**Hand-over after the visit to the timber-handling customer**

They build clamping and transfer stations for sawn boards and want a double-acting air cylinder to push and pull a guided carriage. With our dealers' orders we expect 20,000 a year. It replaces cylinders to ISO 15552, so these sizes are fixed:

- 228 mm between the two mounting faces
- at each end, four M10 threads on a 72 mm square, at least 17 mm deep, and a 45 d11 centring boss; the rear plate's recess is only 4 mm deep
- 25 mm rod with a 22 mm spanner size and an M20 x 1.5 end, 40 mm long; its shoulder stands 46 mm from the front mounting face when retracted
- a G3/8 port at each end, both on the same side

What they need:

- 100 mm of stroke
- at 6 bar, 2,700 N pushing and 2,400 N pulling, at the load
- a 50 kg carriage, moving level at up to 0.5 m/s, must stop without a bang at both ends. Loads change, so the fitter must be able to adjust the stop without opening the cylinder.
- up to 100 N sideways at the rod's tip, from imperfect alignment
- supply up to 10 bar, proof test at 15 bar
- -20 to +80 °C, damp air and wood dust
- the control must detect the end positions from outside, with no trip lever on the carriage
- room for a body 105 mm square, centred on the rod
- no more than 3.5 kg, as one person fits it overhead
- all seals replaceable in the customer's workshop with ordinary tools

Other strokes will follow, and should share as many pieces as possible.

The works cost should stay under 40 euros. They buy on price, and the fixed sizes let them change supplier in an afternoon.

The designer's answer:

## What the forces ask for

Pushing 2,700 N at 0.6 MPa needs 4,500 mm², a 76 mm bore before friction. The next standard bore is 80 mm. It gives 5,027 mm² x 0.6 = 3,016 N out and, less the 25 mm rod, 4,536 x 0.6 = 2,721 N in. About 300 N is left for friction each way.

Other load cases:

- **Thrust at 10 bar:** 5,027 N, or 1.26 kN for each of four corners; 1.9 kN at the 15 bar test.
- **Stopping:** the carriage brings ½ x 50 x 0.5² = 6.3 J, but the drive keeps pushing throughout.
- **Side load:** 100 N at the tip, worst with the rod out.

## Holding two covers 145 mm apart

| Choice | Taken | Alternative | Why it loses |
|---|---|---|---|
| Body | round tube between two covers, four tie rods | extruded profile, covers screwed to its ends | needs its own die and carries screw metal in its corners along the whole length; plain tube suits the price aim |
| Body | the same | tube rolled over the covers | can't be opened for new seals |
| Mounting threads | in the steel nuts of the tie rods | tapped in the covers | rod and mounting screw share one axis, so cast aluminium threads would take both pulls |
| Barrel | aluminium, 3 mm wall | steel, same size | 113 cm³ x 5.15 g/cm³ adds 0.58 kg and takes 3.2 kg past the limit; thinner steel would still screen a magnet |
| Soft stop | adjustable air cushion and thin bumper | 3 mm bumper alone | 6.3 J in the 1 mm it can give is 6.3 kN on average, on top of 3 kN of drive, and can't be adjusted |

A new stroke changes only barrel, piston rod and tie rods.

## One nut for two screws

Each tie rod ends inside a sleeve nut. The nut's hexagon bears on the cover's lug and forms the mounting face; its sleeve reaches 24 mm into the lug. The rod takes 14 mm of thread at the inner end. Even with the nut run right onto the rod's 15.5 mm of thread, 33.5 - 15.5 = 18 mm stays free for the mounting screw.

Tightening to 14 N m gives 14 / (0.2 x 0.010) = 7 kN a rod, well above the 1.9 kN of the test. Aluminium grows more than steel, so the force changes with temperature: I estimate 3.9 kN at -20 °C and 10.8 kN at 80 °C, still to be tested.

The tie rods run outside the barrel's wall, so the pull bends the covers. Diagonal ribs, about 10 mm wide at the foot and 9 mm at the top, carry it to the central boss and flare into the lugs. At 8 mm, the edges of their blends may reach 170 to 180 MPa hot, against a yield of 160, and take a slight set. At 10 mm the stress falls to about 180 x 8 / 10 = 144 MPa. But tightening by torque scatters by about a quarter: 7 x 1.25 + 3.8 = 12.6 kN hot gives 144 x 12.6 / 10.8 = 168 MPa, over the yield. The ribs must grow, or the tightening be held closer, before release.

## Stopping the carriage on air

A 34 mm sleeve on each side of the piston enters a floating seal 26 mm before the end. The seal shuts the main way out, and the trapped air must pass a needle. Over this length the piston sweeps (80² - 34²) x π/4 x 26 = 107 cm³. Drive and carriage bring 3,016 x 0.026 + 6.3 = 85 J, so the mean cushion pressure is 85 J / 107 cm³ = 7.9 bar. With 10 bar of supply it is 137 J / 107 cm³ = 12.8 bar. The peaks will be higher, and the seals are rated at 16 bar.

On the return stroke the seal lifts off its seat and lets air past. The covers' cored recesses lie on the port's side of it, so they don't soften the cushion.

The needle moves 2.5 turns between its seat and a retaining ring in the bore's mouth. Lugs staked into the mouth would save that piece and its groove, which suits the price aim, but the needle couldn't come out again for a new O-ring. The ring comes out with circlip pliers, and a 4 mm screwdriver reaches the needle past its ears.

The last contact is a 3 mm bumper on each piston face. It lands with 1 mm left between piston and cover.

## Keeping the piston off the bore

A 25 mm long bush in the front cover and a guide ring on the piston carry the side load. The ring sits toward the piston's rear, to lengthen the span. With the rod out, the span is 71.5 mm and the tip is 182 mm beyond the middle of the bush. The bush takes 100 x (182 + 71.5) / 71.5 = 355 N, or 0.6 MPa; the ring takes 255 N.

A magnet in the piston works a switch that the customer clamps to a tie rod.

## Pieces and processes

| Piece | Material | Process and what it asks |
|---|---|---|
| Covers, 2 | aluminium A380 | die-cast, turned, milled, drilled; 40,000 a year repay the dies, while milling from solid would work against the price aim; draft both ways from a parting line round the lugs, thick places cored |
| Barrel | aluminium 6063-T6 | drawn tube, sawn, faced, honed, hard anodised; plain ends with a lead-in |
| Tie rod, 4 | steel C45 | drawn wire, rolled threads, zinc; 9 mm shank, near the thread's pitch diameter |
| Sleeve nut, 8 | steel C10C | cold-formed, pierced, tapped, zinc; no undercuts |
| Piston rod | stainless 420 | turned, threaded, milled, ground, polished |
| Piston, seal holders, cushion sleeves | aluminium 6061-T6 | turned from bar; running and sealing faces in one chucking |
| Needle, 2 | brass C360 | turned, slot sawn |
| Guide ring | acetal | moulded split |
| Bumper, 2 | TPU | moulded, parted at its plain face |

Bought: rod bush, rod seal with wiper lip against the dust, piston and cushion seals, O-rings, the needles' retaining rings, magnet, M14 flange nut and M20 locknut.

## Building it up

1. Press the bush into the front cover and snap in the rod seal. Press a holder into each cover, with its hole over the bypass, then fit cushion seal and barrel O-ring.
2. Screw in the needles with their O-rings and snap in the retaining rings.
3. Fit magnet, guide ring and seals to the piston. Stack sleeve, bumper, piston, bumper and sleeve on the rod; tighten the M14 nut to 60 N m with threadlocker.
4. Put the greased barrel on the rear cover, slide in the piston, then pass the front cover over the rod with both ports on the same side.
5. Fit tie rods and nuts with threadlocker and tighten crosswise on a flat plate.
6. Stroke, leak-test, set the cushions and add the locknut.

## Check against the brief

| Target | Verdict |
|---|---|
| 2,700 N out, 2,400 N in | 3,016 and 2,721 N before friction; friction to be tested |
| 100 mm stroke | met, 101 mm to first contact with the bumpers |
| Fixed sizes | met: 228 mm between faces, 18 mm of free M10 thread at least, 44.8 mm bosses, 3.5 mm high at the rear; the M20 end is 40 mm long with its 3 mm run-out groove; threads on a 72 mm square, 25 mm rod with 22 mm flats and its shoulder at 46 mm, G3/8 ports on one side |
| 50 kg at 0.5 m/s, adjustable | 7.9 bar on average with 6 bar of supply, 12.8 bar with 10; peak pressure and noise to be tested; a peak above the seals' 16 bar would ask for a longer cushion |
| 100 N sideways | met by calculation, 0.6 MPa in the bush; x 0.5 m/s = 0.3 MPa·m/s, against about 1.8 for oil-soaked bronze |
| 10 bar, 15 on test | barrel 1.5 x 80 / (2 x 3) = 20 MPa, against a yield of about 200; covers to be tested |
| -20 to +80 °C | not shown: hot, about 144 MPa at the ribs' edges against a yield of 160, but 168 with scattered tightening; clamping force to be tested; the seals' range to be confirmed by their makers |
| Damp and dust | to be tested |
| Detection from outside | to be tested with the switch |
| 105 mm square | met: 94.5 mm over the lugs; the port face is 48 mm from the axis |
| 3.5 kg | met, 3.2 kg |
| All seals replaceable | met: the needles unscrew once their retaining rings are out, and the covers come off for the other seals; the piston's O-ring also needs the M14 nut undone |
| Other strokes | met, three pieces change |
| 40 euros | not costed; cast covers, plain tube and formed nuts serve it, but quotes must show it |

Weak spots still open:
- Hot, the ribs' edges stay only about 16 MPa below their yield at 7 kN a rod, and can pass it if the nuts come out tighter. The nuts must not be tightened harder, and must be held by the hexagon when a mounting screw is turned.
- The needle's cone is coarse for very heavy loads. If the stop proves hard to set, it needs a slimmer one.
- The rod is unhardened and can be dented. The buyer must say whether boards can strike it; if so, it has to be hardened.
- The guide ring's gate is on its running face, and must be trimmed flush.
- The covers are gated on the port pad, and are first gripped on the cast spigot.

design.py (build123d, millimetres) builds the pieces and their assembly, and ends with product, the parts list, where each made piece names the folder of its shop programs. Its other words: bodies: what moves as one, the first standing still; joins: how the copies of a body hold; joints: a tree, each at 0 in the pose drawn; holds_by: the pair that keeps a setting, or hand, or load; flexible: thin and springy; stops: copies that meet at the end of a range; order: each copy with the way it comes from, and how far; show: about six seconds of the product at work; stands: false if it is held, hung or bolted down; mounted: what a wall, door or bench holds; comes_out: pulls right out; part_of: the larger machine; yearly: how many are made in a year; spec: the ratings, loads, sizes and flows of such a product; turn: leaves its place by turning.

FILE: design.py
from functools import cache
from math import cos, radians, tan

from build123d import *


# Faces to ISO 15552
BORE, STROKE = 80, 100
BODY_L = 128 + STROKE  # L8, between the mounting faces
TIE_PITCH, TIE_THREAD, TIE_THREAD_PITCH = 72, 10, 1.5  # TG and RT, M10
COLLAR_D, REAR_COLLAR, FRONT_COLLAR = 44.8, 3.5, 6  # B, 45 d11 with the bush pressed in; VA; VD
ROD_D, ROD_OUT, ROD_FLATS = 25, 46, 22  # MM, WH and SW
ROD_THREAD, ROD_THREAD_L, ROD_PITCH = 20, 40, 1.5  # KK and AM, M20 x 1.5
PORT_THREAD, PORT_PITCH = 16.66, 1.337  # EE, G3/8 to ISO 228

FIT = 0.04  # comes off a shaft that runs or slips in its bore
EDGE = 0.5  # usual chamfer
DRILL_POINT = 140
LIP = 0.5  # a seal's lip is drawn this far into what it presses on

# Sleeve nuts and tie rods, tightened to 14 N m with threadlocker: 7 kN a rod, 4 at -20 C and 11 at 80 C; 10 bar takes 1.3
HEAD_AF, HEAD_D, HEAD_H, HEAD_EDGE = 19, 21.4, 9.5, 0.7
SLEEVE_D, SLEEVE_L, SLEEVE_EDGE, HEAD_ROOT = 14.2, 24, 0.3, 0.2
TIE_D = 9
TIE_GRIP, TIE_THREAD_L = 14, 15.5  # thread inside each nut, and rolled at each end: a nut run right on still leaves 18 for a mounting screw (BG, 17)
FRONT_NUT_TURNS, REAR_NUT_TURNS = (0, 15, 25, 0), (0, 25, 40, 0)  # where the hexagons stand once tight

# Covers: z = 0 is the face that bears on the barrel, +z is outward, the pad faces -y
PARTING, OUTER_DRAFT, INNER_DRAFT, CAST_R = 12, 1.5, 2.5, 0.8
STOCK = 0.4  # on cast faces that are machined
DISC_D, RIM_H, DOME_H = 87, 12.5, 16
LUG_D, LUG_H, LUG_HOLE, LUG_BLEND = 22.5, 32, 14.5, 1
FLUTE_R, FLUTE_W, FLUTE_TURN, FLUTE_H = 11.5, 9, -8, 17  # a flute in the lug holes beside the pad thins the wall there
RIB_T, RIB_BLEND, RIB_END = 10, 4.5, 6.5  # the ribs carry the tie rods' pull, and flare into the lugs
BOSS_D, BOSS_DRAFT = 46, 1  # where the ribs end
NOSE_D, NOSE_OUT = 44, 33
PAD_W, PAD_OUT, PAD_H, PAD_R, PAD_BLEND = 53, 48, 20, 1.5, 5
GAP_X, GAP_Y, GAP_W, GAP_L, GAP_H = 2.9, -33.5, 5.5, 21, 14  # a cored gap behind the pad's face leaves 4 of wall round port and needle
PORT_X, PORT_Z, PORT_BOSS_D, PORT_MOUTH = -12, 12, 23.5, 17.4
PORT_DRILL, PORT_DRILL_L, PORT_THREAD_L = 15.25, 19, 15.5  # 12 of full thread
NEEDLE_X, NEEDLE_Z, NEEDLE_BORE, NEEDLE_MOUTH = 15, 11, 11, 12.4
NEEDLE_BORE_L, NEEDLE_TAP_L, CHAMBER_D, CHAMBER_L = 15.5, 26.5, 7, 28
SEAT_D, SEAT_L, BYPASS_D, BYPASS_Y = 4, 42, 3, -22.5
CLIP_GROOVE_D, CLIP_GROOVE_W, CLIP_T, CLIP_AT = 11.4, 1.1, 1, 2.5  # a retaining ring inside the mouth keeps the needle in
CLIP_BAND, CLIP_EAR, CLIP_ENDS, CLIP_GAP, CLIP_EYE = 1.3, 3.3, 6.4, 2, 1.2  # its ears leave room for a 4 mm screwdriver
SPIGOT_D, SPIGOT_L, SPIGOT_LEAD = 79.82, 7, 1  # as turned; the seal holder swells it to a slip fit in the barrel
BARREL_CORD, RING_GROOVE_D, RING_GROOVE_W, RING_GROOVE_AT = 2, 76.8, 2.7, 1.8  # 76 x 2 O-ring
POCKET_D, POCKET_DRAFT, POCKET_R, END_WALL = 37, 1.5, 1.5, 4  # cushion pocket, at its mouth
HUB_D, CORE_D, CORE_X, CORE_H, CORE_R, CORE_DRAFT = 46, 71.5, 21, 11, 1.2, 2  # a recess behind the seal holder keeps the walls even; it is open to the port, not to the cushion
DUCT_X, DUCT_Y, DUCT_H = -7, -30, 20  # a cast duct joins port and pocket
WELL_X, WELL_Y, WELL_D, WELL_H = 23.2, -24.2, 4, 16  # deepens the recess where rib and pad meet
BUSH_D, BUSH_L, BUSH_EDGE, BUSH_AT, BUSH_LEAD, THROAT_D = 32, 25, 0.6, 34, 1, 26
BUSH_OVER, BUSH_SEAT_D = 0.06, 31.98  # an s7 bush in an M7 seat, pressed in on a mandrel that sizes its bore
WIPER_D, WIPER_H, WIPER_BEAD, WIPER_L, WIPER_LEAD, WIPER_LEAD_ANGLE = 35, 10.7, 8, 13, 2, 25  # a 25 x 35 x 10.7 rod seal with wiper, and its seat
BEAD_D, BEAD_W, BEAD_AT, BEAD_RAMP = 37.5, 1.5, 3.5, 2.2  # the groove for its bead; a 30 degree ramp lets the lip out of it

# Cushion seal holder, in the cover's coordinates: pressed in with retaining compound, it closes the cover's face
HOLDER_D, HOLDER_OVER, HOLDER_FLOOR, HOLDER_LEAD, HOLDER_HOLE = 73, 0.08, 1.5, 1.5, 4
ANVIL_D, ANVIL_OUT, MOUTH_D, BACKING_D = 49, 3, 39, 36  # the bumper lands on the anvil
CUSHION_GROOVE_D, CUSHION_GROOVE_W, CUSHION_GROOVE_AT, CUSHION_FLOAT = 44, 7, 2, 0.5  # the cushion seal floats in its 34 x 44 x 7 groove

# Barrel
BARREL_D = 86
BARREL_LEAD, BARREL_LEAD_ANGLE = 2, 20

# Piston and what it carries
PISTON_D, PISTON_L, END_GAP = 79, 28, 1  # the gap is left when the bumper lands
CUP_D, CUP_H, CUP_GROOVE_W, CUP_AT = 70, 4.25, 4.5, 1.5  # 80 x 70 U-cups
GUIDE_D, GUIDE_W, GUIDE_Z, GUIDE_PLAY, GUIDE_GAP, GUIDE_DRAFT = 77, 7, -3, 0.2, 2, 0.5  # on a solid floor, at the end far from the bush
MAGNET_D, MAGNET_OUT, MAGNET_W, MAGNET_Z, MAGNET_PLAY = 70, 78, 4.2, 4.1, 0.2  # in a groove of its own
BUMPER_D, BUMPER_T, BUMPER_PLAY = 51, 3, 0.2
VENTS, VENT_W, VENT_H = 6, 5, 1  # let air past a seated bumper
CUSHION_D, CUSHION_L, CUSHION_ROOT, CUSHION_TIP, CUSHION_NOSE = 34, 37, 27, 31, 4
PISTON_CORD, GLAND_D, GLAND_L, GLAND_LEAD = 2, 19.2, 2.8, 0.8

# Piston rod
NECK_D, NECK_L, NECK_LEAD, FLAT_L = 24, 8.5, 2, 8
RELIEF_D, RELIEF_L, THREAD_LEAD = 18, 3, 1
STUB_D, STUB_LEAD, STUB_PAST_SLEEVE = 16, 3, 15.5  # a cone leads the O-ring from the thread onto its seat
STUB_THREAD, STUB_PITCH, STUB_THREAD_L, STUB_RUN_OUT = 14, 2, 20, 3  # M14, which the O-ring passes untouched
LOCKNUT_AF, LOCKNUT_H, LOCKNUT_AT = 30, 10, 19
PISTON_NUT_AF, PISTON_NUT_H, FLANGE_D, FLANGE_T = 21, 14, 29.9, 2.1
ROD_TURN = -19  # the rod is free to turn

# Cushion needle
NEEDLE_D, NEEDLE_EDGE, NEEDLE_SUNK = 10.9, 0.2, 3.5
NEEDLE_HEAD_L, SLOT_W, SLOT_H = 6.5, 1.2, 1.6
NEEDLE_CORD, NEEDLE_GROOVE_D, NEEDLE_GROOVE_W, NEEDLE_GROOVE_AT = 1.5, 8.5, 2, 2.5  # 8 x 1.5 O-ring
NEEDLE_THREAD, NEEDLE_PITCH, NEEDLE_THREAD_L, NEEDLE_LEAD, NEEDLE_RELIEF_D, NEEDLE_RELIEF_L = 8, 1, 10, 0.6, 6.5, 2  # M8 x 1
STEM_D, TIP_D, CONE_ANGLE, NEEDLE_OPEN = 5, 2.5, 20, 1.5  # as drawn it stands 1.5 off its seat


def lean(length, angle):
    return length * tan(radians(angle))


def point(d):
    """Length of a drill's point."""
    return lean(d / 2, 90 - DRILL_POINT / 2)


# Lengths and places that follow
REAR_L = LUG_H + HEAD_H + REAR_COLLAR
COLLAR_TOP = LUG_H + HEAD_H + FRONT_COLLAR
FRONT_L = LUG_H + HEAD_H + NOSE_OUT
BARREL_L = BODY_L - 2 * (LUG_H + HEAD_H)
FRONT_Z = REAR_L + BARREL_L
TIE_L = BODY_L - 2 * (HEAD_H + SLEEVE_L - TIE_GRIP)
ANVIL_Z = -SPIGOT_L - ANVIL_OUT
CUSHION_SEAT_Z = ANVIL_Z + CUSHION_GROOVE_AT + CUSHION_GROOVE_W
TRAVEL = BARREL_L - 2 * (SPIGOT_L + END_GAP) - PISTON_L  # the stroke, in the middle of its +2/0
PISTON_Z = REAR_L + SPIGOT_L + END_GAP + PISTON_L / 2
BUMPER_SUNK = ANVIL_OUT + BUMPER_T - END_GAP
HUB_L = PISTON_L - 2 * BUMPER_SUNK
CUP_Z = PISTON_L / 2 - CUP_AT - CUP_GROOVE_W
STUB_L = HUB_L + 2 * CUSHION_L + STUB_PAST_SLEEVE
ROD_Z = PISTON_Z + HUB_L / 2 + CUSHION_L
SHANK_L = REAR_COLLAR + BODY_L + ROD_OUT - ROD_Z
SEAT_AT = CHAMBER_L + point(CHAMBER_D - SEAT_D)
NEEDLE_L = SEAT_AT - NEEDLE_SUNK - NEEDLE_OPEN + lean((SEAT_D - TIP_D) / 2, 90 - CONE_ANGLE)
CONE_L = lean((STEM_D - TIP_D) / 2, 90 - CONE_ANGLE)
PISTON_GROOVES = [(CUP_D, CUP_Z, CUP_GROOVE_W), (MAGNET_D, MAGNET_Z - MAGNET_W / 2, MAGNET_W), (GUIDE_D, GUIDE_Z - GUIDE_W / 2, GUIDE_W), (CUP_D, -CUP_Z - CUP_GROOVE_W, CUP_GROOVE_W)]
CORNERS = [(x * TIE_PITCH / 2, y * TIE_PITCH / 2) for x, y in ((1, 1), (-1, 1), (-1, -1), (1, -1))]
SLEEVE_NUT = [(TIE_THREAD, SLEEVE_EDGE - SLEEVE_L), (TIE_THREAD + 2 * SLEEVE_EDGE, -SLEEVE_L), (SLEEVE_D - 2 * SLEEVE_EDGE, -SLEEVE_L), (SLEEVE_D, SLEEVE_EDGE - SLEEVE_L), (SLEEVE_D, 0), (HEAD_D, 0),
              (HEAD_D, HEAD_H - HEAD_EDGE), (HEAD_AF - EDGE, HEAD_H), (TIE_THREAD + 2 * SLEEVE_EDGE, HEAD_H), (TIE_THREAD, HEAD_H - SLEEVE_EDGE)]
PORT = Plane((PORT_X, -PAD_OUT, PORT_Z), x_dir=(1, 0, 0), z_dir=(0, -1, 0))
NEEDLE = Plane((NEEDLE_X, -PAD_OUT, NEEDLE_Z), x_dir=(1, 0, 0), z_dir=(0, -1, 0))
BEYOND = 2 * TIE_PITCH  # a diameter clear of the lugs
UP = (Align.CENTER, Align.CENTER, Align.MIN)


def half_section(*points, on=Plane.XY, rounded=None):
    """A sketch through (diameter, z) points, to revolve about the z axis of a plane; rounded: {point: radius}."""
    with BuildSketch(Plane(on.origin, x_dir=on.x_dir, z_dir=-on.y_dir)) as sketch:
        with BuildLine():
            Polyline([(d / 2, z) for d, z in points], close=True)
        make_face()
        for (d, z), radius in (rounded or {}).items():
            fillet(sketch.vertices().sort_by_distance((d / 2, z))[0], radius)
    return sketch.sketch


def band(inner, outer, z, width, on=Plane.XY):
    """The half section of a groove or a plain ring."""
    return half_section((inner, z), (outer, z), (outer, z + width), (inner, z + width), on=on)


def drilled(d, depth, on):
    """The half section of a drilled hole below a plane."""
    return half_section((0, 0), (d, 0), (d, -depth), (0, -depth - point(d)), on=on)


def countersunk(d, on):
    return half_section((0, 0), (d, 0), (0, -d / 2), on=on)


def from_axis(vertex):
    return Vector(vertex.X, vertex.Y).length


def pocket_d(z):
    return POCKET_D - 2 * lean(z - HOLDER_FLOOR, POCKET_DRAFT)


def core(outline, height):
    """A drafted recess with a rounded floor."""
    with BuildPart() as recess:
        extrude(outline, amount=height, dir=(0, 0, 1))
        draft(recess.faces().sort_by(Axis.Z)[1:-1], Plane.XY, CORE_DRAFT)
        fillet(recess.faces().sort_by(Axis.Z)[-1].edges(), CAST_R)
    return recess.part


def deep_cores():
    """Duct, well and flutes: cored from the barrel's side to above the parting."""
    with BuildSketch() as duct:
        Polygon((DUCT_X, DUCT_X), (DUCT_Y, DUCT_Y), (DUCT_X, DUCT_Y), align=None)
        Circle(CORE_D / 2 - STOCK, mode=Mode.INTERSECT)
        fillet(duct.vertices(), CORE_R)
    with BuildSketch() as well, Locations((WELL_X, WELL_Y)):
        Circle(WELL_D / 2)
    with BuildSketch() as flute:
        Rectangle(2 * FLUTE_R, FLUTE_W, rotation=FLUTE_TURN, align=(Align.MIN, Align.CENTER))
        Circle(FLUTE_R, mode=Mode.INTERSECT)
        fillet(flute.vertices(), CORE_R)
    left = Pos(*CORNERS[2], -2 * STOCK) * core(flute.face(), FLUTE_H + 2 * STOCK)
    return [core(duct.face(), DUCT_H), core(well.face(), WELL_H), left, left.mirror(Plane.YZ)]


@cache
def cover_casting(length, pocket_top):
    """A cover as it is cast, with stock on the faces that are machined."""
    diagonal = Vector(CORNERS[0]).length
    pad_front = PAD_OUT + 2 * STOCK
    rib_top = LUG_H + STOCK + RIB_BLEND
    inner_face, ledge = -SPIGOT_L - STOCK, HOLDER_FLOOR - STOCK
    with BuildSketch() as pad_plan:
        Polygon((0, 0), (-PAD_W / 2, -PAD_W / 2), (-PAD_W / 2, -pad_front), (PAD_W / 2, -pad_front), (PAD_W / 2, -PAD_W / 2), align=None)
        with Locations(CORNERS[2:]):
            Circle(LUG_D / 2)
        fillet([v for v in pad_plan.vertices() if -PAD_OUT < v.Y < -TIE_PITCH / 2], LUG_BLEND)
    with BuildPart() as pad:
        with BuildSketch(Plane.XY.offset(PARTING)):
            add(pad_plan.sketch)
        extrude(amount=LUG_H - PARTING, taper=OUTER_DRAFT)
        with BuildSketch(Plane.XZ) as skyline:  # level over the needle, higher over the port
            Rectangle(TIE_PITCH, PAD_H, align=(Align.CENTER, Align.MIN))
            with Locations((PORT_X, PORT_Z)):
                Circle(PORT_BOSS_D / 2)
                Rectangle(TIE_PITCH / 2 + PORT_X, PORT_BOSS_D, align=(Align.MAX, Align.CENTER))
            fillet(skyline.vertices().sort_by_distance((0, PAD_H))[0], PAD_BLEND)
        extrude(amount=2 * pad_front, mode=Mode.INTERSECT)
        fillet([e for e in pad.edges().filter_by(Axis.Y) if e.center().Z > DOME_H and abs(abs(e.center().X) - PAD_W / 2) < 1 and e.center().Y < -TIE_PITCH / 2], PAD_R)

    with BuildSketch() as recess:  # round the pocket, as far as the pad
        Circle(CORE_D / 2)
        Circle(HUB_D / 2, mode=Mode.SUBTRACT)
        Rectangle(2 * CORE_X, CORE_D, align=(Align.CENTER, Align.MAX), mode=Mode.SUBTRACT)
        fillet([v for v in recess.vertices() if v.Y < -1], CORE_R)
    with BuildSketch() as gap:
        SlotOverall(GAP_L, GAP_W, rotation=90)

    with BuildPart() as star:  # boss, ribs and lugs, drafted outward from the parting line
        with BuildSketch(Plane.XY.offset(PARTING)) as plan:
            Circle(BOSS_D / 2 + lean(rib_top - PARTING, OUTER_DRAFT))
            for angle in (45, -45):
                Rectangle(2 * diagonal, RIB_T, rotation=angle)
            with Locations(CORNERS):
                Circle(LUG_D / 2)
            fillet([v for v in plan.vertices() if TIE_PITCH / 2 < from_axis(v) < diagonal - 0.75 * LUG_D / 2], RIB_END)
            fillet([v for v in plan.vertices() if from_axis(v) < TIE_PITCH / 2 and abs(v.X * v.Y) > 1], RIB_BLEND)
        extrude(amount=rib_top - PARTING, taper=OUTER_DRAFT)

    with BuildPart() as skirt:  # disc, lugs and pad, drafted toward the barrel
        with BuildSketch(Plane.XY.offset(PARTING)) as plan:
            Circle(DISC_D / 2)
            with Locations(CORNERS):
                Circle(LUG_D / 2)
            add(pad_plan.sketch)
            fillet([v for v in plan.vertices() if abs(from_axis(v) - DISC_D / 2) < 0.01 and abs(v.X * v.Y) > 1], LUG_BLEND)
        extrude(amount=PARTING + STOCK, dir=(0, 0, -1))
        draft(skirt.faces().sort_by(Axis.Z)[1:-1], Plane.XY.offset(PARTING), -INNER_DRAFT)

    with BuildPart() as casting:
        # The disc's shallow cone, blended into boss and ribs
        rim = (DISC_D, RIM_H)
        revolve(half_section((0, PARTING), (BEYOND, PARTING), (BEYOND, RIM_H), rim, (BOSS_D, DOME_H), (0, DOME_H), rounded={rim: DISC_D / 4}), Axis.Z)
        add(star.part)
        fillet(casting.edges(Select.NEW), CAST_R)
        with BuildSketch(Plane.XY.offset(PARTING)):
            Circle(DISC_D / 2)
        extrude(amount=rib_top - PARTING, taper=OUTER_DRAFT, mode=Mode.INTERSECT)
        add([star.part, pad.part])
        foot = (BOSS_D + 2 * STOCK, LUG_H + STOCK)
        revolve(half_section(foot, (BEYOND, foot[1]), (BEYOND, length), (foot[0], length), rounded={foot: RIB_BLEND + STOCK}), Axis.Z, mode=Mode.SUBTRACT)
        with BuildSketch(Plane.XY.offset(rib_top)):
            Circle(BOSS_D / 2)
        extrude(amount=length + STOCK - rib_top, taper=BOSS_DRAFT)
        add(skirt.part)
        # Spigot, the holder's seat, cushion pocket and recesses
        root = (BORE + 2 * STOCK + 2 * lean(SPIGOT_L, OUTER_DRAFT), -STOCK)
        revolve(half_section((0, inner_face), (BORE + 2 * STOCK, inner_face), root, (BARREL_D - 2, -STOCK), (BARREL_D - 2, 0), (0, 0), rounded={root: CAST_R}), Axis.Z)
        seat, floor = HOLDER_D - STOCK, (pocket_d(pocket_top), pocket_top)
        revolve(half_section((0, inner_face), (seat, inner_face), (seat - 2 * lean(ledge - inner_face, CORE_DRAFT), ledge), (pocket_d(ledge), ledge), floor, (0, pocket_top),
                             rounded={floor: POCKET_R}), Axis.Z, mode=Mode.SUBTRACT)
        add([core(recess.face(), CORE_H), *deep_cores()], mode=Mode.SUBTRACT)
        add(Pos(GAP_X, GAP_Y, PAD_H) * Rot(180, 0, 0) * core(gap.face(), GAP_H), mode=Mode.SUBTRACT)
    return casting.part


@cache
def machined_cover(length, pocket_top):
    """What both covers share."""
    with BuildPart() as cover:
        add(cover_casting(length, pocket_top))
        # Centring collar and the tops of ribs and lugs
        foot = (COLLAR_D, LUG_H)
        end_d = NOSE_D if length > COLLAR_TOP else COLLAR_D
        step = [(NOSE_D, COLLAR_TOP + (COLLAR_D - NOSE_D) / 2), (COLLAR_D, COLLAR_TOP)] if length > COLLAR_TOP else []
        revolve(half_section(foot, (BEYOND, LUG_H), (BEYOND, 2 * length), (0, 2 * length), (0, length), (end_d - 2 * EDGE, length), (end_d, length - EDGE), *step,
                             rounded={foot: RIB_BLEND}), Axis.Z, mode=Mode.SUBTRACT)
        # Barrel face, spigot with its O-ring groove, and the holder's seat
        revolve(half_section((SPIGOT_D, 0), (BEYOND, 0), (BEYOND, -length), (0, -length), (0, -SPIGOT_L), (SPIGOT_D - 2 * EDGE, -SPIGOT_L), (SPIGOT_D, SPIGOT_LEAD - SPIGOT_L)), Axis.Z, mode=Mode.SUBTRACT)
        revolve(band(RING_GROOVE_D, BORE, RING_GROOVE_AT - SPIGOT_L, RING_GROOVE_W), Axis.Z, mode=Mode.SUBTRACT)
        revolve(band(0, HOLDER_D, -SPIGOT_L, SPIGOT_L + HOLDER_FLOOR), Axis.Z, mode=Mode.SUBTRACT)
        with Locations(CORNERS):
            Hole(LUG_HOLE / 2)
        split(bisect_by=PORT, keep=Keep.BOTTOM)
        # G3/8 port, drilled into the duct
        for cut in (countersunk(PORT_MOUTH, PORT), band(0, PORT_THREAD, -PORT_THREAD_L, PORT_THREAD_L, PORT), drilled(PORT_DRILL, PORT_DRILL_L, PORT)):
            revolve(cut, Axis(PORT.origin, PORT.z_dir), mode=Mode.SUBTRACT)
        # Needle bore, thread, chamber, seat and ring groove, and the bypass from the piston's side
        for cut in (countersunk(NEEDLE_MOUTH, NEEDLE), drilled(NEEDLE_BORE, NEEDLE_BORE_L, NEEDLE), band(0, NEEDLE_THREAD, -NEEDLE_TAP_L, NEEDLE_TAP_L, NEEDLE),
                    drilled(CHAMBER_D, CHAMBER_L, NEEDLE), drilled(SEAT_D, SEAT_L, NEEDLE), band(0, CLIP_GROOVE_D, CLIP_T - CLIP_AT - CLIP_GROOVE_W, CLIP_GROOVE_W, NEEDLE)):
            revolve(cut, Axis(NEEDLE.origin, NEEDLE.z_dir), mode=Mode.SUBTRACT)
        with Locations((NEEDLE_X, BYPASS_Y)):
            Cylinder(BYPASS_D / 2, NEEDLE_Z, align=UP, mode=Mode.SUBTRACT)
    return cover.part


def make_rear_cover():
    return machined_cover(REAR_L, REAR_L - END_WALL)

def make_front_cover():
    with BuildPart() as cover:
        add(machined_cover(FRONT_L, BUSH_AT))
        revolve(half_section((0, BUSH_AT), (BUSH_SEAT_D + BUSH_LEAD, BUSH_AT), (BUSH_SEAT_D, BUSH_AT + BUSH_LEAD), (BUSH_SEAT_D, BUSH_AT + BUSH_L), (0, BUSH_AT + BUSH_L)), Axis.Z, mode=Mode.SUBTRACT)
        Hole(THROAT_D / 2)
        floor, bead = FRONT_L - WIPER_L, FRONT_L - BEAD_AT
        revolve(half_section((0, floor), (WIPER_D, floor), (WIPER_D, bead - BEAD_W - BEAD_RAMP), (BEAD_D, bead - BEAD_W), (BEAD_D, bead), (WIPER_D, bead),
                             (WIPER_D, FRONT_L - WIPER_LEAD), (WIPER_D + 2 * lean(WIPER_LEAD, WIPER_LEAD_ANGLE), FRONT_L), (0, FRONT_L)), Axis.Z, mode=Mode.SUBTRACT)
    return cover.part


def make_seal_holder():
    """Its hole is lined up with the cover's bypass when it is pressed in."""
    rim = HOLDER_D + HOLDER_OVER
    with BuildPart() as holder:
        revolve(half_section((MOUTH_D, ANVIL_Z), (ANVIL_D - 2 * EDGE, ANVIL_Z), (ANVIL_D, ANVIL_Z + EDGE), (ANVIL_D, -SPIGOT_L), (rim, -SPIGOT_L), (rim, HOLDER_FLOOR - HOLDER_LEAD),
                             (rim - 2 * EDGE, HOLDER_FLOOR), (BACKING_D, HOLDER_FLOOR), (BACKING_D, CUSHION_SEAT_Z), (MOUTH_D, CUSHION_SEAT_Z)), Axis.Z)
        revolve(band(0, CUSHION_GROOVE_D, CUSHION_SEAT_Z - CUSHION_GROOVE_W, CUSHION_GROOVE_W), Axis.Z, mode=Mode.SUBTRACT)
        with Locations((NEEDLE_X, BYPASS_Y)):
            Hole(HOLDER_HOLE / 2)
    return holder.part


def make_barrel():
    with BuildPart() as barrel:
        mouth = BORE + 2 * lean(BARREL_LEAD, BARREL_LEAD_ANGLE)
        revolve(half_section((mouth, 0), (BARREL_D, 0), (BARREL_D, BARREL_L), (mouth, BARREL_L), (BORE, BARREL_L - BARREL_LEAD), (BORE, BARREL_LEAD)), Axis.Z)
    return barrel.part


def make_tie_rod():
    with BuildPart() as rod:
        Cylinder(TIE_D / 2, TIE_L, align=UP)
        with Locations((0, 0, 0), (0, 0, TIE_L - TIE_THREAD_L)):
            Cylinder(TIE_THREAD / 2, TIE_THREAD_L, align=UP)
        ends = rod.faces().sort_by(Axis.Z)
        chamfer(ends[0].edges() + ends[-1].edges(), THREAD_LEAD)
    return rod.part


def make_sleeve_nut():
    """The head bears on z = 0. The tie rod takes the inner end of the thread, a mounting screw the outer."""
    with BuildPart() as nut:
        root = (SLEEVE_D, 0)
        revolve(half_section(*SLEEVE_NUT, rounded={root: HEAD_ROOT}), Axis.Z)
        with BuildSketch(Plane.XY.offset(-SLEEVE_L)):
            RegularPolygon(HEAD_AF / 2, 6, major_radius=False)
        extrude(amount=SLEEVE_L + HEAD_H, mode=Mode.INTERSECT)
    return nut.part


def make_piston_rod():
    """The shoulder that bears on the cushion sleeve is z = 0."""
    shank, stub, neck, tip = ROD_D - FIT, STUB_D - FIT, SHANK_L - NECK_L, SHANK_L + ROD_THREAD_L
    cone = STUB_THREAD_L + STUB_RUN_OUT - STUB_L
    with BuildPart() as rod:
        revolve(half_section((0, -STUB_L), (STUB_THREAD - 2 * THREAD_LEAD, -STUB_L), (STUB_THREAD, THREAD_LEAD - STUB_L), (STUB_THREAD, cone), (stub, cone + STUB_LEAD),
                             (stub, 0), (shank - 2 * EDGE, 0), (shank, EDGE),
                             (shank, neck - NECK_LEAD), (NECK_D, neck), (NECK_D, SHANK_L - EDGE), (NECK_D - 2 * EDGE, SHANK_L),
                             (RELIEF_D, SHANK_L), (RELIEF_D, SHANK_L + RELIEF_L), (ROD_THREAD, SHANK_L + RELIEF_L),
                             (ROD_THREAD, tip - THREAD_LEAD), (ROD_THREAD - 2 * THREAD_LEAD, tip), (0, tip)), Axis.Z)
        with Locations((0, 0, SHANK_L - FLAT_L)), PolarLocations(ROD_FLATS / 2, 2, 90):
            Box(ROD_D, ROD_D, FLAT_L, align=(Align.MIN, Align.CENTER, Align.MIN), mode=Mode.SUBTRACT)
    return rod.part


def make_piston():
    with BuildPart() as piston:
        Cylinder(PISTON_D / 2, PISTON_L)
        chamfer(piston.edges().filter_by(GeomType.CIRCLE), EDGE)
        for floor, z, width in PISTON_GROOVES:
            revolve(band(floor, BORE, z, width), Axis.Z, mode=Mode.SUBTRACT)
        for z in (-PISTON_L / 2, HUB_L / 2):
            revolve(band(0, BUMPER_D, z, BUMPER_SUNK), Axis.Z, mode=Mode.SUBTRACT)
        mouth = HUB_L / 2
        revolve(half_section((0, mouth), (GLAND_D + GLAND_LEAD, mouth), (GLAND_D, mouth - GLAND_LEAD), (GLAND_D, mouth - GLAND_L), (0, mouth - GLAND_L)), Axis.Z, mode=Mode.SUBTRACT)
        Hole(STUB_D / 2)
    return piston.part


def make_cushion_sleeve():
    """One on each side of the piston; its shoulder traps the bumper."""
    with BuildPart() as sleeve:
        revolve(half_section((STUB_D + 2 * EDGE, 0), (CUSHION_ROOT, 0), (CUSHION_ROOT, BUMPER_T), (CUSHION_D, BUMPER_T), (CUSHION_D, CUSHION_L - CUSHION_NOSE), (CUSHION_TIP, CUSHION_L),
                             (STUB_D + 2 * EDGE, CUSHION_L), (STUB_D, CUSHION_L - EDGE), (STUB_D, EDGE)), Axis.Z)
    return sleeve.part


def make_bumper():
    with BuildPart() as bumper:
        revolve(band(CUSHION_ROOT + BUMPER_PLAY, BUMPER_D - BUMPER_PLAY, 0, BUMPER_T), Axis.Z)
        with Locations((0, 0, BUMPER_T)), PolarLocations(0, VENTS):
            Box(BUMPER_D, VENT_W, VENT_H, align=(Align.MIN, Align.CENTER, Align.MAX), mode=Mode.SUBTRACT)
    return bumper.part


def make_guide_ring():
    """Split, so that it springs over the piston's lands."""
    half, outer = (GUIDE_W - GUIDE_PLAY) / 2, BORE - GUIDE_PLAY
    taper = 2 * lean(half, GUIDE_DRAFT)
    with BuildPart() as ring:
        revolve(half_section((GUIDE_D, 0), (GUIDE_D + taper, -half), (outer - taper, -half), (outer, 0), (outer - taper, half), (GUIDE_D + taper, half)), Axis.Z)
        Box(BORE, GUIDE_GAP, GUIDE_W, align=(Align.MIN, Align.CENTER, Align.CENTER), mode=Mode.SUBTRACT)
    return ring.part


def make_needle():
    """The slotted face is z = 0."""
    thread = NEEDLE_HEAD_L + NEEDLE_RELIEF_L
    stem = thread + NEEDLE_THREAD_L
    with BuildPart() as needle:
        revolve(half_section((0, 0), (NEEDLE_D - 2 * NEEDLE_EDGE, 0), (NEEDLE_D, -NEEDLE_EDGE), (NEEDLE_D, -NEEDLE_HEAD_L), (NEEDLE_RELIEF_D, -NEEDLE_HEAD_L), (NEEDLE_RELIEF_D, -thread),
                             (NEEDLE_THREAD, -thread), (NEEDLE_THREAD, NEEDLE_LEAD - stem), (NEEDLE_THREAD - 2 * NEEDLE_LEAD, -stem),
                             (STEM_D, -stem), (STEM_D, CONE_L - NEEDLE_L), (TIP_D, -NEEDLE_L), (0, -NEEDLE_L)), Axis.Z)
        revolve(band(NEEDLE_GROOVE_D, NEEDLE_BORE, -NEEDLE_GROOVE_AT - NEEDLE_GROOVE_W, NEEDLE_GROOVE_W), Axis.Z, mode=Mode.SUBTRACT)
        Box(NEEDLE_BORE, SLOT_W, 2 * SLOT_H, mode=Mode.SUBTRACT)
    return needle.part


# Bought parts


def make_o_ring(groove, bore, cord):
    """As fitted, between the groove's floor and the bore."""
    with BuildPart() as ring:
        Torus((groove + bore) / 4, cord / 2)
    return ring.part


def make_retaining_ring():
    """As sprung into its groove, with an eye for the pliers in each end; z = 0 faces the needle."""
    r = CLIP_GROOVE_D / 2
    with BuildSketch() as inside:
        Circle(r - CLIP_BAND)
        with Locations((r - CLIP_EAR, 0)):
            Rectangle(r, CLIP_ENDS, align=(Align.MIN, Align.CENTER), mode=Mode.SUBTRACT)
        Rectangle(2 * r, CLIP_GAP, align=(Align.MIN, Align.CENTER))
    with BuildPart() as ring:
        with BuildSketch():
            Circle(r)
            add(inside.sketch, mode=Mode.SUBTRACT)
            with Locations([(r - CLIP_EAR + CLIP_EYE, side * (CLIP_GAP + CLIP_ENDS) / 4) for side in (1, -1)]):
                Circle(CLIP_EYE / 2, mode=Mode.SUBTRACT)
        extrude(amount=CLIP_T)
    return ring.part


def make_hexagon_nut(thread, af, height):
    corners = af / cos(radians(30))
    bevel = lean((corners - af) / 2, 30)
    with BuildPart() as nut:
        with BuildSketch():
            RegularPolygon(af / 2, 6, major_radius=False)
        extrude(amount=height)
        revolve(half_section((thread, 0), (af - EDGE, 0), (corners + EDGE, 2 * bevel), (corners + EDGE, height - 2 * bevel), (af - EDGE, height), (thread, height)), Axis.Z, mode=Mode.INTERSECT)
    return nut.part


def make_flange_nut():
    with BuildPart() as nut:
        add(make_hexagon_nut(STUB_THREAD, PISTON_NUT_AF, PISTON_NUT_H))
        revolve(half_section((STUB_THREAD, 0), (FLANGE_D, 0), (FLANGE_D, FLANGE_T), (STUB_THREAD, FLANGE_T + lean((FLANGE_D - STUB_THREAD) / 2, 20))), Axis.Z)
    return nut.part


def make_bush():
    with BuildPart() as bush:
        revolve(band(ROD_D, BUSH_D + BUSH_OVER, 0, BUSH_L), Axis.Z)
        chamfer(bush.edges().filter_by(GeomType.CIRCLE), BUSH_EDGE)
    return bush.part


def make_magnet():
    with BuildPart() as magnet:
        revolve(band(MAGNET_D, MAGNET_OUT, (MAGNET_PLAY - MAGNET_W) / 2, MAGNET_W - MAGNET_PLAY), Axis.Z)
    return magnet.part


def make_piston_seal():
    """U-cup: the heel is z = 0, the lips open to +z."""
    inner, outer, h = CUP_D, BORE, CUP_H
    with BuildPart() as seal:
        revolve(half_section((inner, 0), (outer - 1.5, 0), (outer - 1.5, 1.5), (outer + 2 * LIP, h - 0.6), (outer - 1.5, h), (outer - 4, 1.8), (inner + 4, 1.8), (inner + 2.5, h), (inner - 2 * LIP, h - 0.6), (inner, 1.5)), Axis.Z)
    return seal.part


def make_cushion_seal():
    """Its plain face, z = 0, seals on the groove's far wall; pushed off that, air goes round it and through its slots."""
    h, outer = CUSHION_GROOVE_W - CUSHION_FLOAT, CUSHION_GROOVE_D - 2 * CUSHION_FLOAT
    with BuildPart() as seal:
        revolve(half_section((CUSHION_D + 1.5, 0), (outer, 0), (outer, -h), (outer - 4, -h), (outer - 4, -2.5), (CUSHION_D + 1.5, 1 - h), (CUSHION_D - 2 * LIP, 1.6 - h), (CUSHION_D + 1.5, -2)), Axis.Z)
        with Locations((0, 0, -h)), PolarLocations(outer / 2, VENTS):
            Box(5, VENT_W, 4, mode=Mode.SUBTRACT)
    return seal.part


def make_rod_seal():
    """U-cup toward the pressure at z = 0, a bead that snaps into the nose, and a wiper lip."""
    lip, bead = ROD_D - 2 * LIP, WIPER_BEAD
    with BuildPart() as seal:
        revolve(half_section((ROD_D + 2, 0), (ROD_D + 4.5, 3.5), (WIPER_D - 4.5, 3.5), (WIPER_D - 2.5, 0), (WIPER_D + 2 * LIP, 0.6), (WIPER_D, 3.5), (WIPER_D, bead - 2.5),
                             (BEAD_D - EDGE, bead - 1), (BEAD_D - EDGE, bead), (ROD_D + 5, bead), (ROD_D + 1.5, WIPER_H), (lip, WIPER_H), (ROD_D + 1.5, bead - 1), (ROD_D + 1.5, 4), (lip, 0.8)), Axis.Z)
    return seal.part


if __name__ == "__main__":
    FLIP = Rot(0, 180, 0)
    COVERS = (Pos(0, 0, FRONT_Z), Pos(0, 0, REAR_L) * FLIP)  # front, rear
    NEEDLES = [cover * NEEDLE.location * Pos(0, 0, -NEEDLE_SUNK) for cover in COVERS]
    PISTON = Pos(0, 0, PISTON_Z)
    SIDES = (PISTON, PISTON * FLIP)
    ROD = Pos(0, 0, ROD_Z) * Rot(0, 0, ROD_TURN)
    tie_rod, sleeve_nut, needle, cushion_sleeve, bumper = make_tie_rod(), make_sleeve_nut(), make_needle(), make_cushion_sleeve(), make_bumper()
    seal_holder, piston_seal, cushion_seal = make_seal_holder(), make_piston_seal(), make_cushion_seal()
    barrel_ring, needle_ring, retaining_ring = make_o_ring(RING_GROOVE_D, BORE, BARREL_CORD), make_o_ring(NEEDLE_GROOVE_D, NEEDLE_BORE, NEEDLE_CORD), make_retaining_ring()

    assembly = Compound(children=[
        COVERS[1] * make_rear_cover(),  # Rear cover-1
        COVERS[0] * make_front_cover(),  # Front cover-1
        Pos(0, 0, REAR_L) * make_barrel(),  # Barrel-1
        *[Pos(x, y, REAR_L + (BARREL_L - TIE_L) / 2) * tie_rod for x, y in CORNERS],  # Tie rod
        *[COVERS[0] * Pos(x, y, LUG_H) * Rot(0, 0, turn) * sleeve_nut for (x, y), turn in zip(CORNERS, FRONT_NUT_TURNS)],  # Sleeve nut
        *[COVERS[1] * Pos(x, y, LUG_H) * Rot(0, 0, turn) * sleeve_nut for (x, y), turn in zip(CORNERS, REAR_NUT_TURNS)],  # Sleeve nut
        *[cover * Pos(0, 0, RING_GROOVE_AT + RING_GROOVE_W / 2 - SPIGOT_L) * barrel_ring for cover in COVERS],  # Barrel O-ring
        *[cover * seal_holder for cover in COVERS],  # Seal holder
        *[cover * Pos(0, 0, CUSHION_SEAT_Z) * cushion_seal for cover in COVERS],  # Cushion seal
        *[place * needle for place in NEEDLES],  # Cushion needle
        *[place * Pos(0, 0, -NEEDLE_GROOVE_AT - NEEDLE_GROOVE_W / 2) * needle_ring for place in NEEDLES],  # Needle O-ring
        *[cover * NEEDLE.location * Pos(0, 0, -CLIP_AT) * retaining_ring for cover in COVERS],  # Retaining ring
        COVERS[0] * Pos(0, 0, BUSH_AT) * make_bush(),  # Rod bush-1
        COVERS[0] * Pos(0, 0, FRONT_L - BEAD_AT - WIPER_BEAD) * make_rod_seal(),  # Rod seal-1
        ROD * make_piston_rod(),  # Piston rod-1
        ROD * Pos(0, 0, SHANK_L + LOCKNUT_AT) * make_hexagon_nut(ROD_THREAD, LOCKNUT_AF, LOCKNUT_H),  # Locknut-1
        PISTON * make_piston(),  # Piston-1
        PISTON * Pos(0, 0, MAGNET_Z) * make_magnet(),  # Magnet-1
        PISTON * Pos(0, 0, GUIDE_Z) * make_guide_ring(),  # Guide ring-1
        PISTON * Pos(0, 0, (HUB_L + PISTON_CORD) / 2 - GLAND_L) * make_o_ring(STUB_D, GLAND_D, PISTON_CORD),  # Piston O-ring-1
        *[side * Pos(0, 0, CUP_Z) * piston_seal for side in SIDES],  # Piston seal
        *[side * Pos(0, 0, HUB_L / 2) * bumper for side in SIDES],  # Bumper
        *[side * Pos(0, 0, HUB_L / 2) * cushion_sleeve for side in SIDES],  # Cushion sleeve
        SIDES[1] * Pos(0, 0, HUB_L / 2 + CUSHION_L) * make_flange_nut(),  # Piston nut-1
    ])


def thread(male, d, pitch, start, end):
    return {"male": male, "d": d, "pitch": pitch, "from": list(start), "to": list(end)}


def copies(name, first, last):
    return [f"{name}-{n}" for n in range(first, last + 1)]


def needle_axis(n, depth=0):
    """A point on the axis of the front (1) or rear (2) needle."""
    return [NEEDLE_X, depth - PAD_OUT, FRONT_Z + NEEDLE_Z] if n == 1 else [-NEEDLE_X, depth - PAD_OUT, REAR_L - NEEDLE_Z]


def needle_joint(name, n):
    return {"name": name, "type": "screw", "on": "frame", "moves": name, "at": needle_axis(n), "axis": [0, -1, 0], "pitch": NEEDLE_PITCH, "range": [NEEDLE_SHUT, NEEDLE_WIDE],
            "holds_by": [f"Needle O-ring-{n}", "Front cover-1" if n == 1 else "Rear cover-1"]}


def cover_steps(n):
    return [{"put": [f"Seal holder-{n}"], "from": [0, 0, 2 * n - 3], "travel": 20},
            {"put": [f"Cushion seal-{n}"], "from": [0, 0, 2 * n - 3], "travel": 20},
            {"put": [f"Barrel O-ring-{n}"], "from": [0, 0, 2 * n - 3], "travel": 20},
            {"put": [f"@needle {n}"], "from": [0, -1, 0], "travel": 40},  # screwed in
            {"put": [f"Retaining ring-{n}"], "from": [0, -1, 0], "travel": 10}]


CUSHIONED = CUSHION_L - CUSHION_NOSE - BUMPER_T - CUSHION_GROOVE_AT - 2  # braked travel at each end
NEEDLE_SHUT, NEEDLE_WIDE = -360 * NEEDLE_OPEN / NEEDLE_PITCH, 360 * (NEEDLE_SUNK - CLIP_AT) / NEEDLE_PITCH
COVER_THREADS = [thread(False, PORT_THREAD, PORT_PITCH, PORT.origin, PORT.offset(-PORT_THREAD_L).origin),
                 thread(False, NEEDLE_THREAD, NEEDLE_PITCH, NEEDLE.offset(-NEEDLE_BORE_L).origin, NEEDLE.offset(-NEEDLE_TAP_L).origin)]
PORTS = [[PORT_X, 3 - PAD_OUT, FRONT_Z + PORT_Z], [-PORT_X, 3 - PAD_OUT, REAR_L - PORT_Z]]
CHAMBERS = [[0, (ANVIL_D + HOLDER_D) / 4, z] for z in (FRONT_Z - SPIGOT_L - END_GAP / 2, REAR_L + SPIGOT_L + END_GAP / 2)]
ABOVE, BELOW = [0, 0, 1], [0, 0, -1]

product = {
    "name": "Tie-rod air cylinder 80 x 100",
    "yearly": 20000,
    "part_of": "pneumatic machine",
    "stands": False,
    "mounted": copies("Sleeve nut", 5, 8),  # at work it is bolted to a flange, feet or a clevis by the sleeve nuts of either end
    "pieces": {
        "Rear cover": {"folder": "rear_cover", "material": "aluminium A380", "finish": "cast aluminium", "threads": COVER_THREADS},
        "Front cover": {"folder": "front_cover", "material": "aluminium A380", "finish": "cast aluminium", "threads": COVER_THREADS},
        "Seal holder": {"folder": "seal_holder", "material": "aluminium 6061-T6", "finish": "aluminium"},
        "Barrel": {"folder": "barrel", "material": "aluminium 6063-T6", "finish": "anodised aluminium"},
        "Tie rod": {"folder": "tie_rod", "material": "steel C45", "finish": "zinc steel",
                    "threads": [thread(True, TIE_THREAD, TIE_THREAD_PITCH, (0, 0, z), (0, 0, z + TIE_THREAD_L)) for z in (0, TIE_L - TIE_THREAD_L)]},

        "Sleeve nut": {"folder": "sleeve_nut", "material": "cold-heading steel C10C", "finish": "zinc steel",
                       "threads": [thread(False, TIE_THREAD, TIE_THREAD_PITCH, (0, 0, -SLEEVE_L), (0, 0, HEAD_H))]},
        "Piston rod": {"folder": "piston_rod", "material": "stainless steel 420", "finish": "polished stainless steel",
                       "threads": [thread(True, ROD_THREAD, ROD_PITCH, (0, 0, SHANK_L + RELIEF_L), (0, 0, SHANK_L + ROD_THREAD_L)),
                                   thread(True, STUB_THREAD, STUB_PITCH, (0, 0, -STUB_L), (0, 0, STUB_THREAD_L - STUB_L))]},
        "Piston": {"folder": "piston", "material": "aluminium 6061-T6", "finish": "aluminium"},
        "Cushion sleeve": {"folder": "cushion_sleeve", "material": "aluminium 6061-T6", "finish": "aluminium"},

        "Cushion needle": {"folder": "cushion_needle", "material": "brass C360", "finish": "brass",
                           "threads": [thread(True, NEEDLE_THREAD, NEEDLE_PITCH, (0, 0, -NEEDLE_HEAD_L - NEEDLE_RELIEF_L), (0, 0, -NEEDLE_HEAD_L - NEEDLE_RELIEF_L - NEEDLE_THREAD_L))]},
        "Guide ring": {"folder": "guide_ring", "material": "acetal (POM)", "finish": "white plastic", "flexible": True},
        "Bumper": {"folder": "bumper", "material": "TPU", "finish": "yellow plastic"},
        "Locknut": {"bought": "thin hexagon nut ISO 8675 M20x1.5, class 04, zinc plated", "material": "steel", "finish": "zinc steel", "grams": 36,
                    "threads": [thread(False, ROD_THREAD, ROD_PITCH, (0, 0, 0), (0, 0, LOCKNUT_H))]},
        "Piston nut": {"bought": "flange nut M14, smooth, class 8, zinc plated, DIN 6923", "material": "steel, class 8", "finish": "zinc steel", "grams": 35,
                       "threads": [thread(False, STUB_THREAD, STUB_PITCH, (0, 0, 0), (0, 0, PISTON_NUT_H))]},
        "Rod bush": {"bought": "sintered bronze bush 25 x 32 x 25", "material": "sintered bronze SINT-A50, oil-soaked", "finish": "bronze, brass-coloured", "grams": 52},
        "Rod seal": {"bought": "pneumatic rod seal with wiper 25 x 35 x 10.7, polyurethane double lip, 16 bar", "material": "polyurethane rubber (TPU) 90 Shore A", "finish": "black", "grams": 4},
        "Piston seal": {"bought": "pneumatic piston seal 80 x 70 x 4.25, polyurethane u-cup, 16 bar", "material": "polyurethane rubber (TPU) 83 Shore A", "finish": "blue", "grams": 4},
        "Cushion seal": {"bought": "pneumatic cushion seal 34 x 44 x 7, floating polyurethane lip seal, 16 bar", "material": "polyurethane rubber (TPU) 90 Shore A", "finish": "blue", "grams": 2},
        "Magnet": {"bought": "flexible piston magnet ring 78 x 70 x 4, magnetised along", "material": "rubber NBR, filled with ferrite", "finish": "dark brown", "grams": 13},
        "Barrel O-ring": {"bought": "ORING 76x2", "material": "rubber NBR"},
        "Piston O-ring": {"bought": "ORING 16x2", "material": "rubber NBR"},
        "Needle O-ring": {"bought": "ORING 8x1.5", "material": "rubber NBR"},
        "Retaining ring": {"bought": "retaining ring for bores DIN 472 11x1, stainless", "material": "stainless spring steel", "finish": "polished stainless steel", "grams": 0.3},
    },
    "bodies": {
        "frame": ["Rear cover-1"],
        "rod": ["Piston rod-1", "Piston-1", "Piston nut-1", "Piston O-ring-1", "Magnet-1", "Guide ring-1", *copies("Piston seal", 1, 2), *copies("Bumper", 1, 2), *copies("Cushion sleeve", 1, 2)],
        "locknut": ["Locknut-1"],
        "front needle": ["Cushion needle-1", "Needle O-ring-1"],
        "rear needle": ["Cushion needle-2", "Needle O-ring-2"],
    },
    "joins": [
        ["Rod bush-1", "Front cover-1", "press"],
        ["Rod seal-1", "Front cover-1", "snap"],
        ["Retaining ring-1", "Front cover-1", "snap"], ["Retaining ring-2", "Rear cover-1", "snap"],
        ["Piston nut-1", "Piston rod-1", "glue"],  # threadlocker
        *[[f"Sleeve nut-{n}", f"Tie rod-{rod}", "glue"] for n, rod in enumerate((1, 2, 3, 4, 2, 1, 4, 3), 1)],  # threadlocker
        ["Seal holder-1", "Front cover-1", "press"], ["Seal holder-2", "Rear cover-1", "press"],
        *[[f"Cushion seal-{n}", f"Seal holder-{n}", "snap"] for n in (1, 2)],  # folded into their grooves, where they float as check valves
    ],
    "joints": [
        {"name": "stroke", "type": "turn-slide", "on": "frame", "moves": "rod", "at": [0, 0, PISTON_Z], "axis": ABOVE, "range": {"slide": [0, TRAVEL], "turn": [-180, 180]}, "holds_by": "load"},  # the rod turns without end
        {"name": "locknut", "type": "screw", "on": "rod", "moves": "locknut", "at": [0, 0, ROD_Z + SHANK_L], "axis": ABOVE, "pitch": ROD_PITCH, "comes_out": True,
         "range": [-360 * LOCKNUT_AT / ROD_PITCH, 360 * (ROD_THREAD_L - LOCKNUT_AT) / ROD_PITCH]},  # runs free until it is jammed against the load's clevis
        needle_joint("front needle", 1),
        needle_joint("rear needle", 2),
    ],
    "stops": [
        {"joint": "stroke.slide", "at": 0, "between": ["Bumper-2", "Seal holder-2"]},
        {"joint": "stroke.slide", "at": TRAVEL, "between": ["Bumper-1", "Seal holder-1"]},
        *[{"joint": "front needle", "at": at, "between": ["Cushion needle-1", stop]} for at, stop in ((NEEDLE_SHUT, "Front cover-1"), (NEEDLE_WIDE, "Retaining ring-1"))],
        *[{"joint": "rear needle", "at": at, "between": ["Cushion needle-2", stop]} for at, stop in ((NEEDLE_SHUT, "Rear cover-1"), (NEEDLE_WIDE, "Retaining ring-2"))],
    ],
    "order": [
        *[{"group": f"needle {n}", "steps": [{"put": [f"Cushion needle-{n}"]}, {"put": [f"Needle O-ring-{n}"], "from": [0, -1, 0], "travel": 10}]} for n in (1, 2)],
        {"group": "front cover", "steps": [
            {"put": ["Front cover-1"]},
            {"put": ["Rod bush-1"], "from": BELOW, "travel": 75},
            {"put": ["Rod seal-1"], "from": ABOVE, "travel": 15},
            *cover_steps(1)]},
        {"group": "piston", "steps": [
            {"put": ["Piston-1"]},
            {"put": ["Magnet-1"], "from": ABOVE, "travel": 20},  # stretched over the lands, as the seals are
            {"put": ["Guide ring-1"], "from": ABOVE, "travel": 20},
            {"put": ["Piston seal-1"], "from": ABOVE, "travel": 10},
            {"put": ["Piston seal-2"], "from": BELOW, "travel": 10},
            {"put": ["Piston O-ring-1"], "from": ABOVE, "travel": 10},
            {"put": ["Bumper-1"], "from": ABOVE, "travel": 10},
            {"put": ["Bumper-2"], "from": BELOW, "travel": 10}]},
        {"group": "rod", "steps": [
            {"put": ["Piston rod-1"]},
            {"put": ["Cushion sleeve-1"], "from": BELOW, "travel": 110},
            {"put": ["@piston"], "from": BELOW, "travel": 85},
            {"put": ["Cushion sleeve-2"], "from": BELOW, "travel": 55},
            {"put": ["Piston nut-1"], "from": BELOW, "travel": 20}]},
        {"put": ["Rear cover-1"]},
        *cover_steps(2),
        {"put": ["Barrel-1"], "from": ABOVE, "travel": 20},
        {"put": ["@rod"], "from": ABOVE, "travel": 190},
        {"put": ["@front cover"], "from": ABOVE, "travel": 140},
        {"put": copies("Sleeve nut", 5, 8), "from": BELOW, "travel": 25},
        {"put": copies("Tie rod", 1, 4), "from": ABOVE, "travel": 210},
        {"put": copies("Sleeve nut", 1, 4), "from": ABOVE, "travel": 25},
        {"put": ["Locknut-1"], "from": ABOVE, "travel": 25},
    ],
    "show": [
        {"move": {"front needle": NEEDLE_SHUT / 2, "rear needle": NEEDLE_SHUT / 2}, "seconds": 1},
        {"move": {"stroke.slide": TRAVEL - CUSHIONED}, "seconds": 1}, {"move": {"stroke.slide": TRAVEL}, "seconds": 1},
        {"move": {"stroke.slide": CUSHIONED}, "seconds": 1}, {"move": {"stroke.slide": 0}, "seconds": 1},
        {"move": {"front needle": 0, "rear needle": 0}, "seconds": 1},
    ],
    "spec": {
        "size": [94, 95, 317.5],
        "grams": 3200,
        "mates": [["Front cover-1", "G3/8"], ["Rear cover-1", "G3/8"], ["Piston rod-1", "M20x1.5"], *[[nut, "M10"] for nut in copies("Sleeve nut", 1, 8)]],
        "work": [{"drive": "stroke.slide", "by": "fluid", "out": "stroke.slide", "travel": STROKE, "newtons": 3016}],  # outward at 6 bar; 2721 N inward
        "loads": [{"in": "Barrel-1", "bar": 10}, {"joint": "stroke.slide", "newtons": 5027}],  # the rated pressure, and the thrust at it
        "flows": [
            {"of": "air", "bar": 10, "in": PORTS[0], "out": CHAMBERS[0], "open": {"stroke.slide": STROKE / 2}, "bore": 8},
            {"of": "air", "bar": 10, "in": PORTS[1], "out": CHAMBERS[1], "open": {"stroke.slide": STROKE / 2}, "bore": 8},
            {"of": "air", "bar": 10, "in": CHAMBERS[0], "out": PORTS[0], "open": {"stroke.slide": TRAVEL, "front needle": NEEDLE_WIDE}, "shut": {"stroke.slide": TRAVEL, "front needle": NEEDLE_SHUT}},
            {"of": "air", "bar": 10, "in": CHAMBERS[1], "out": PORTS[1], "open": {"stroke.slide": 0, "rear needle": NEEDLE_WIDE}, "shut": {"stroke.slide": 0, "rear needle": NEEDLE_SHUT}},
        ],
    },
}
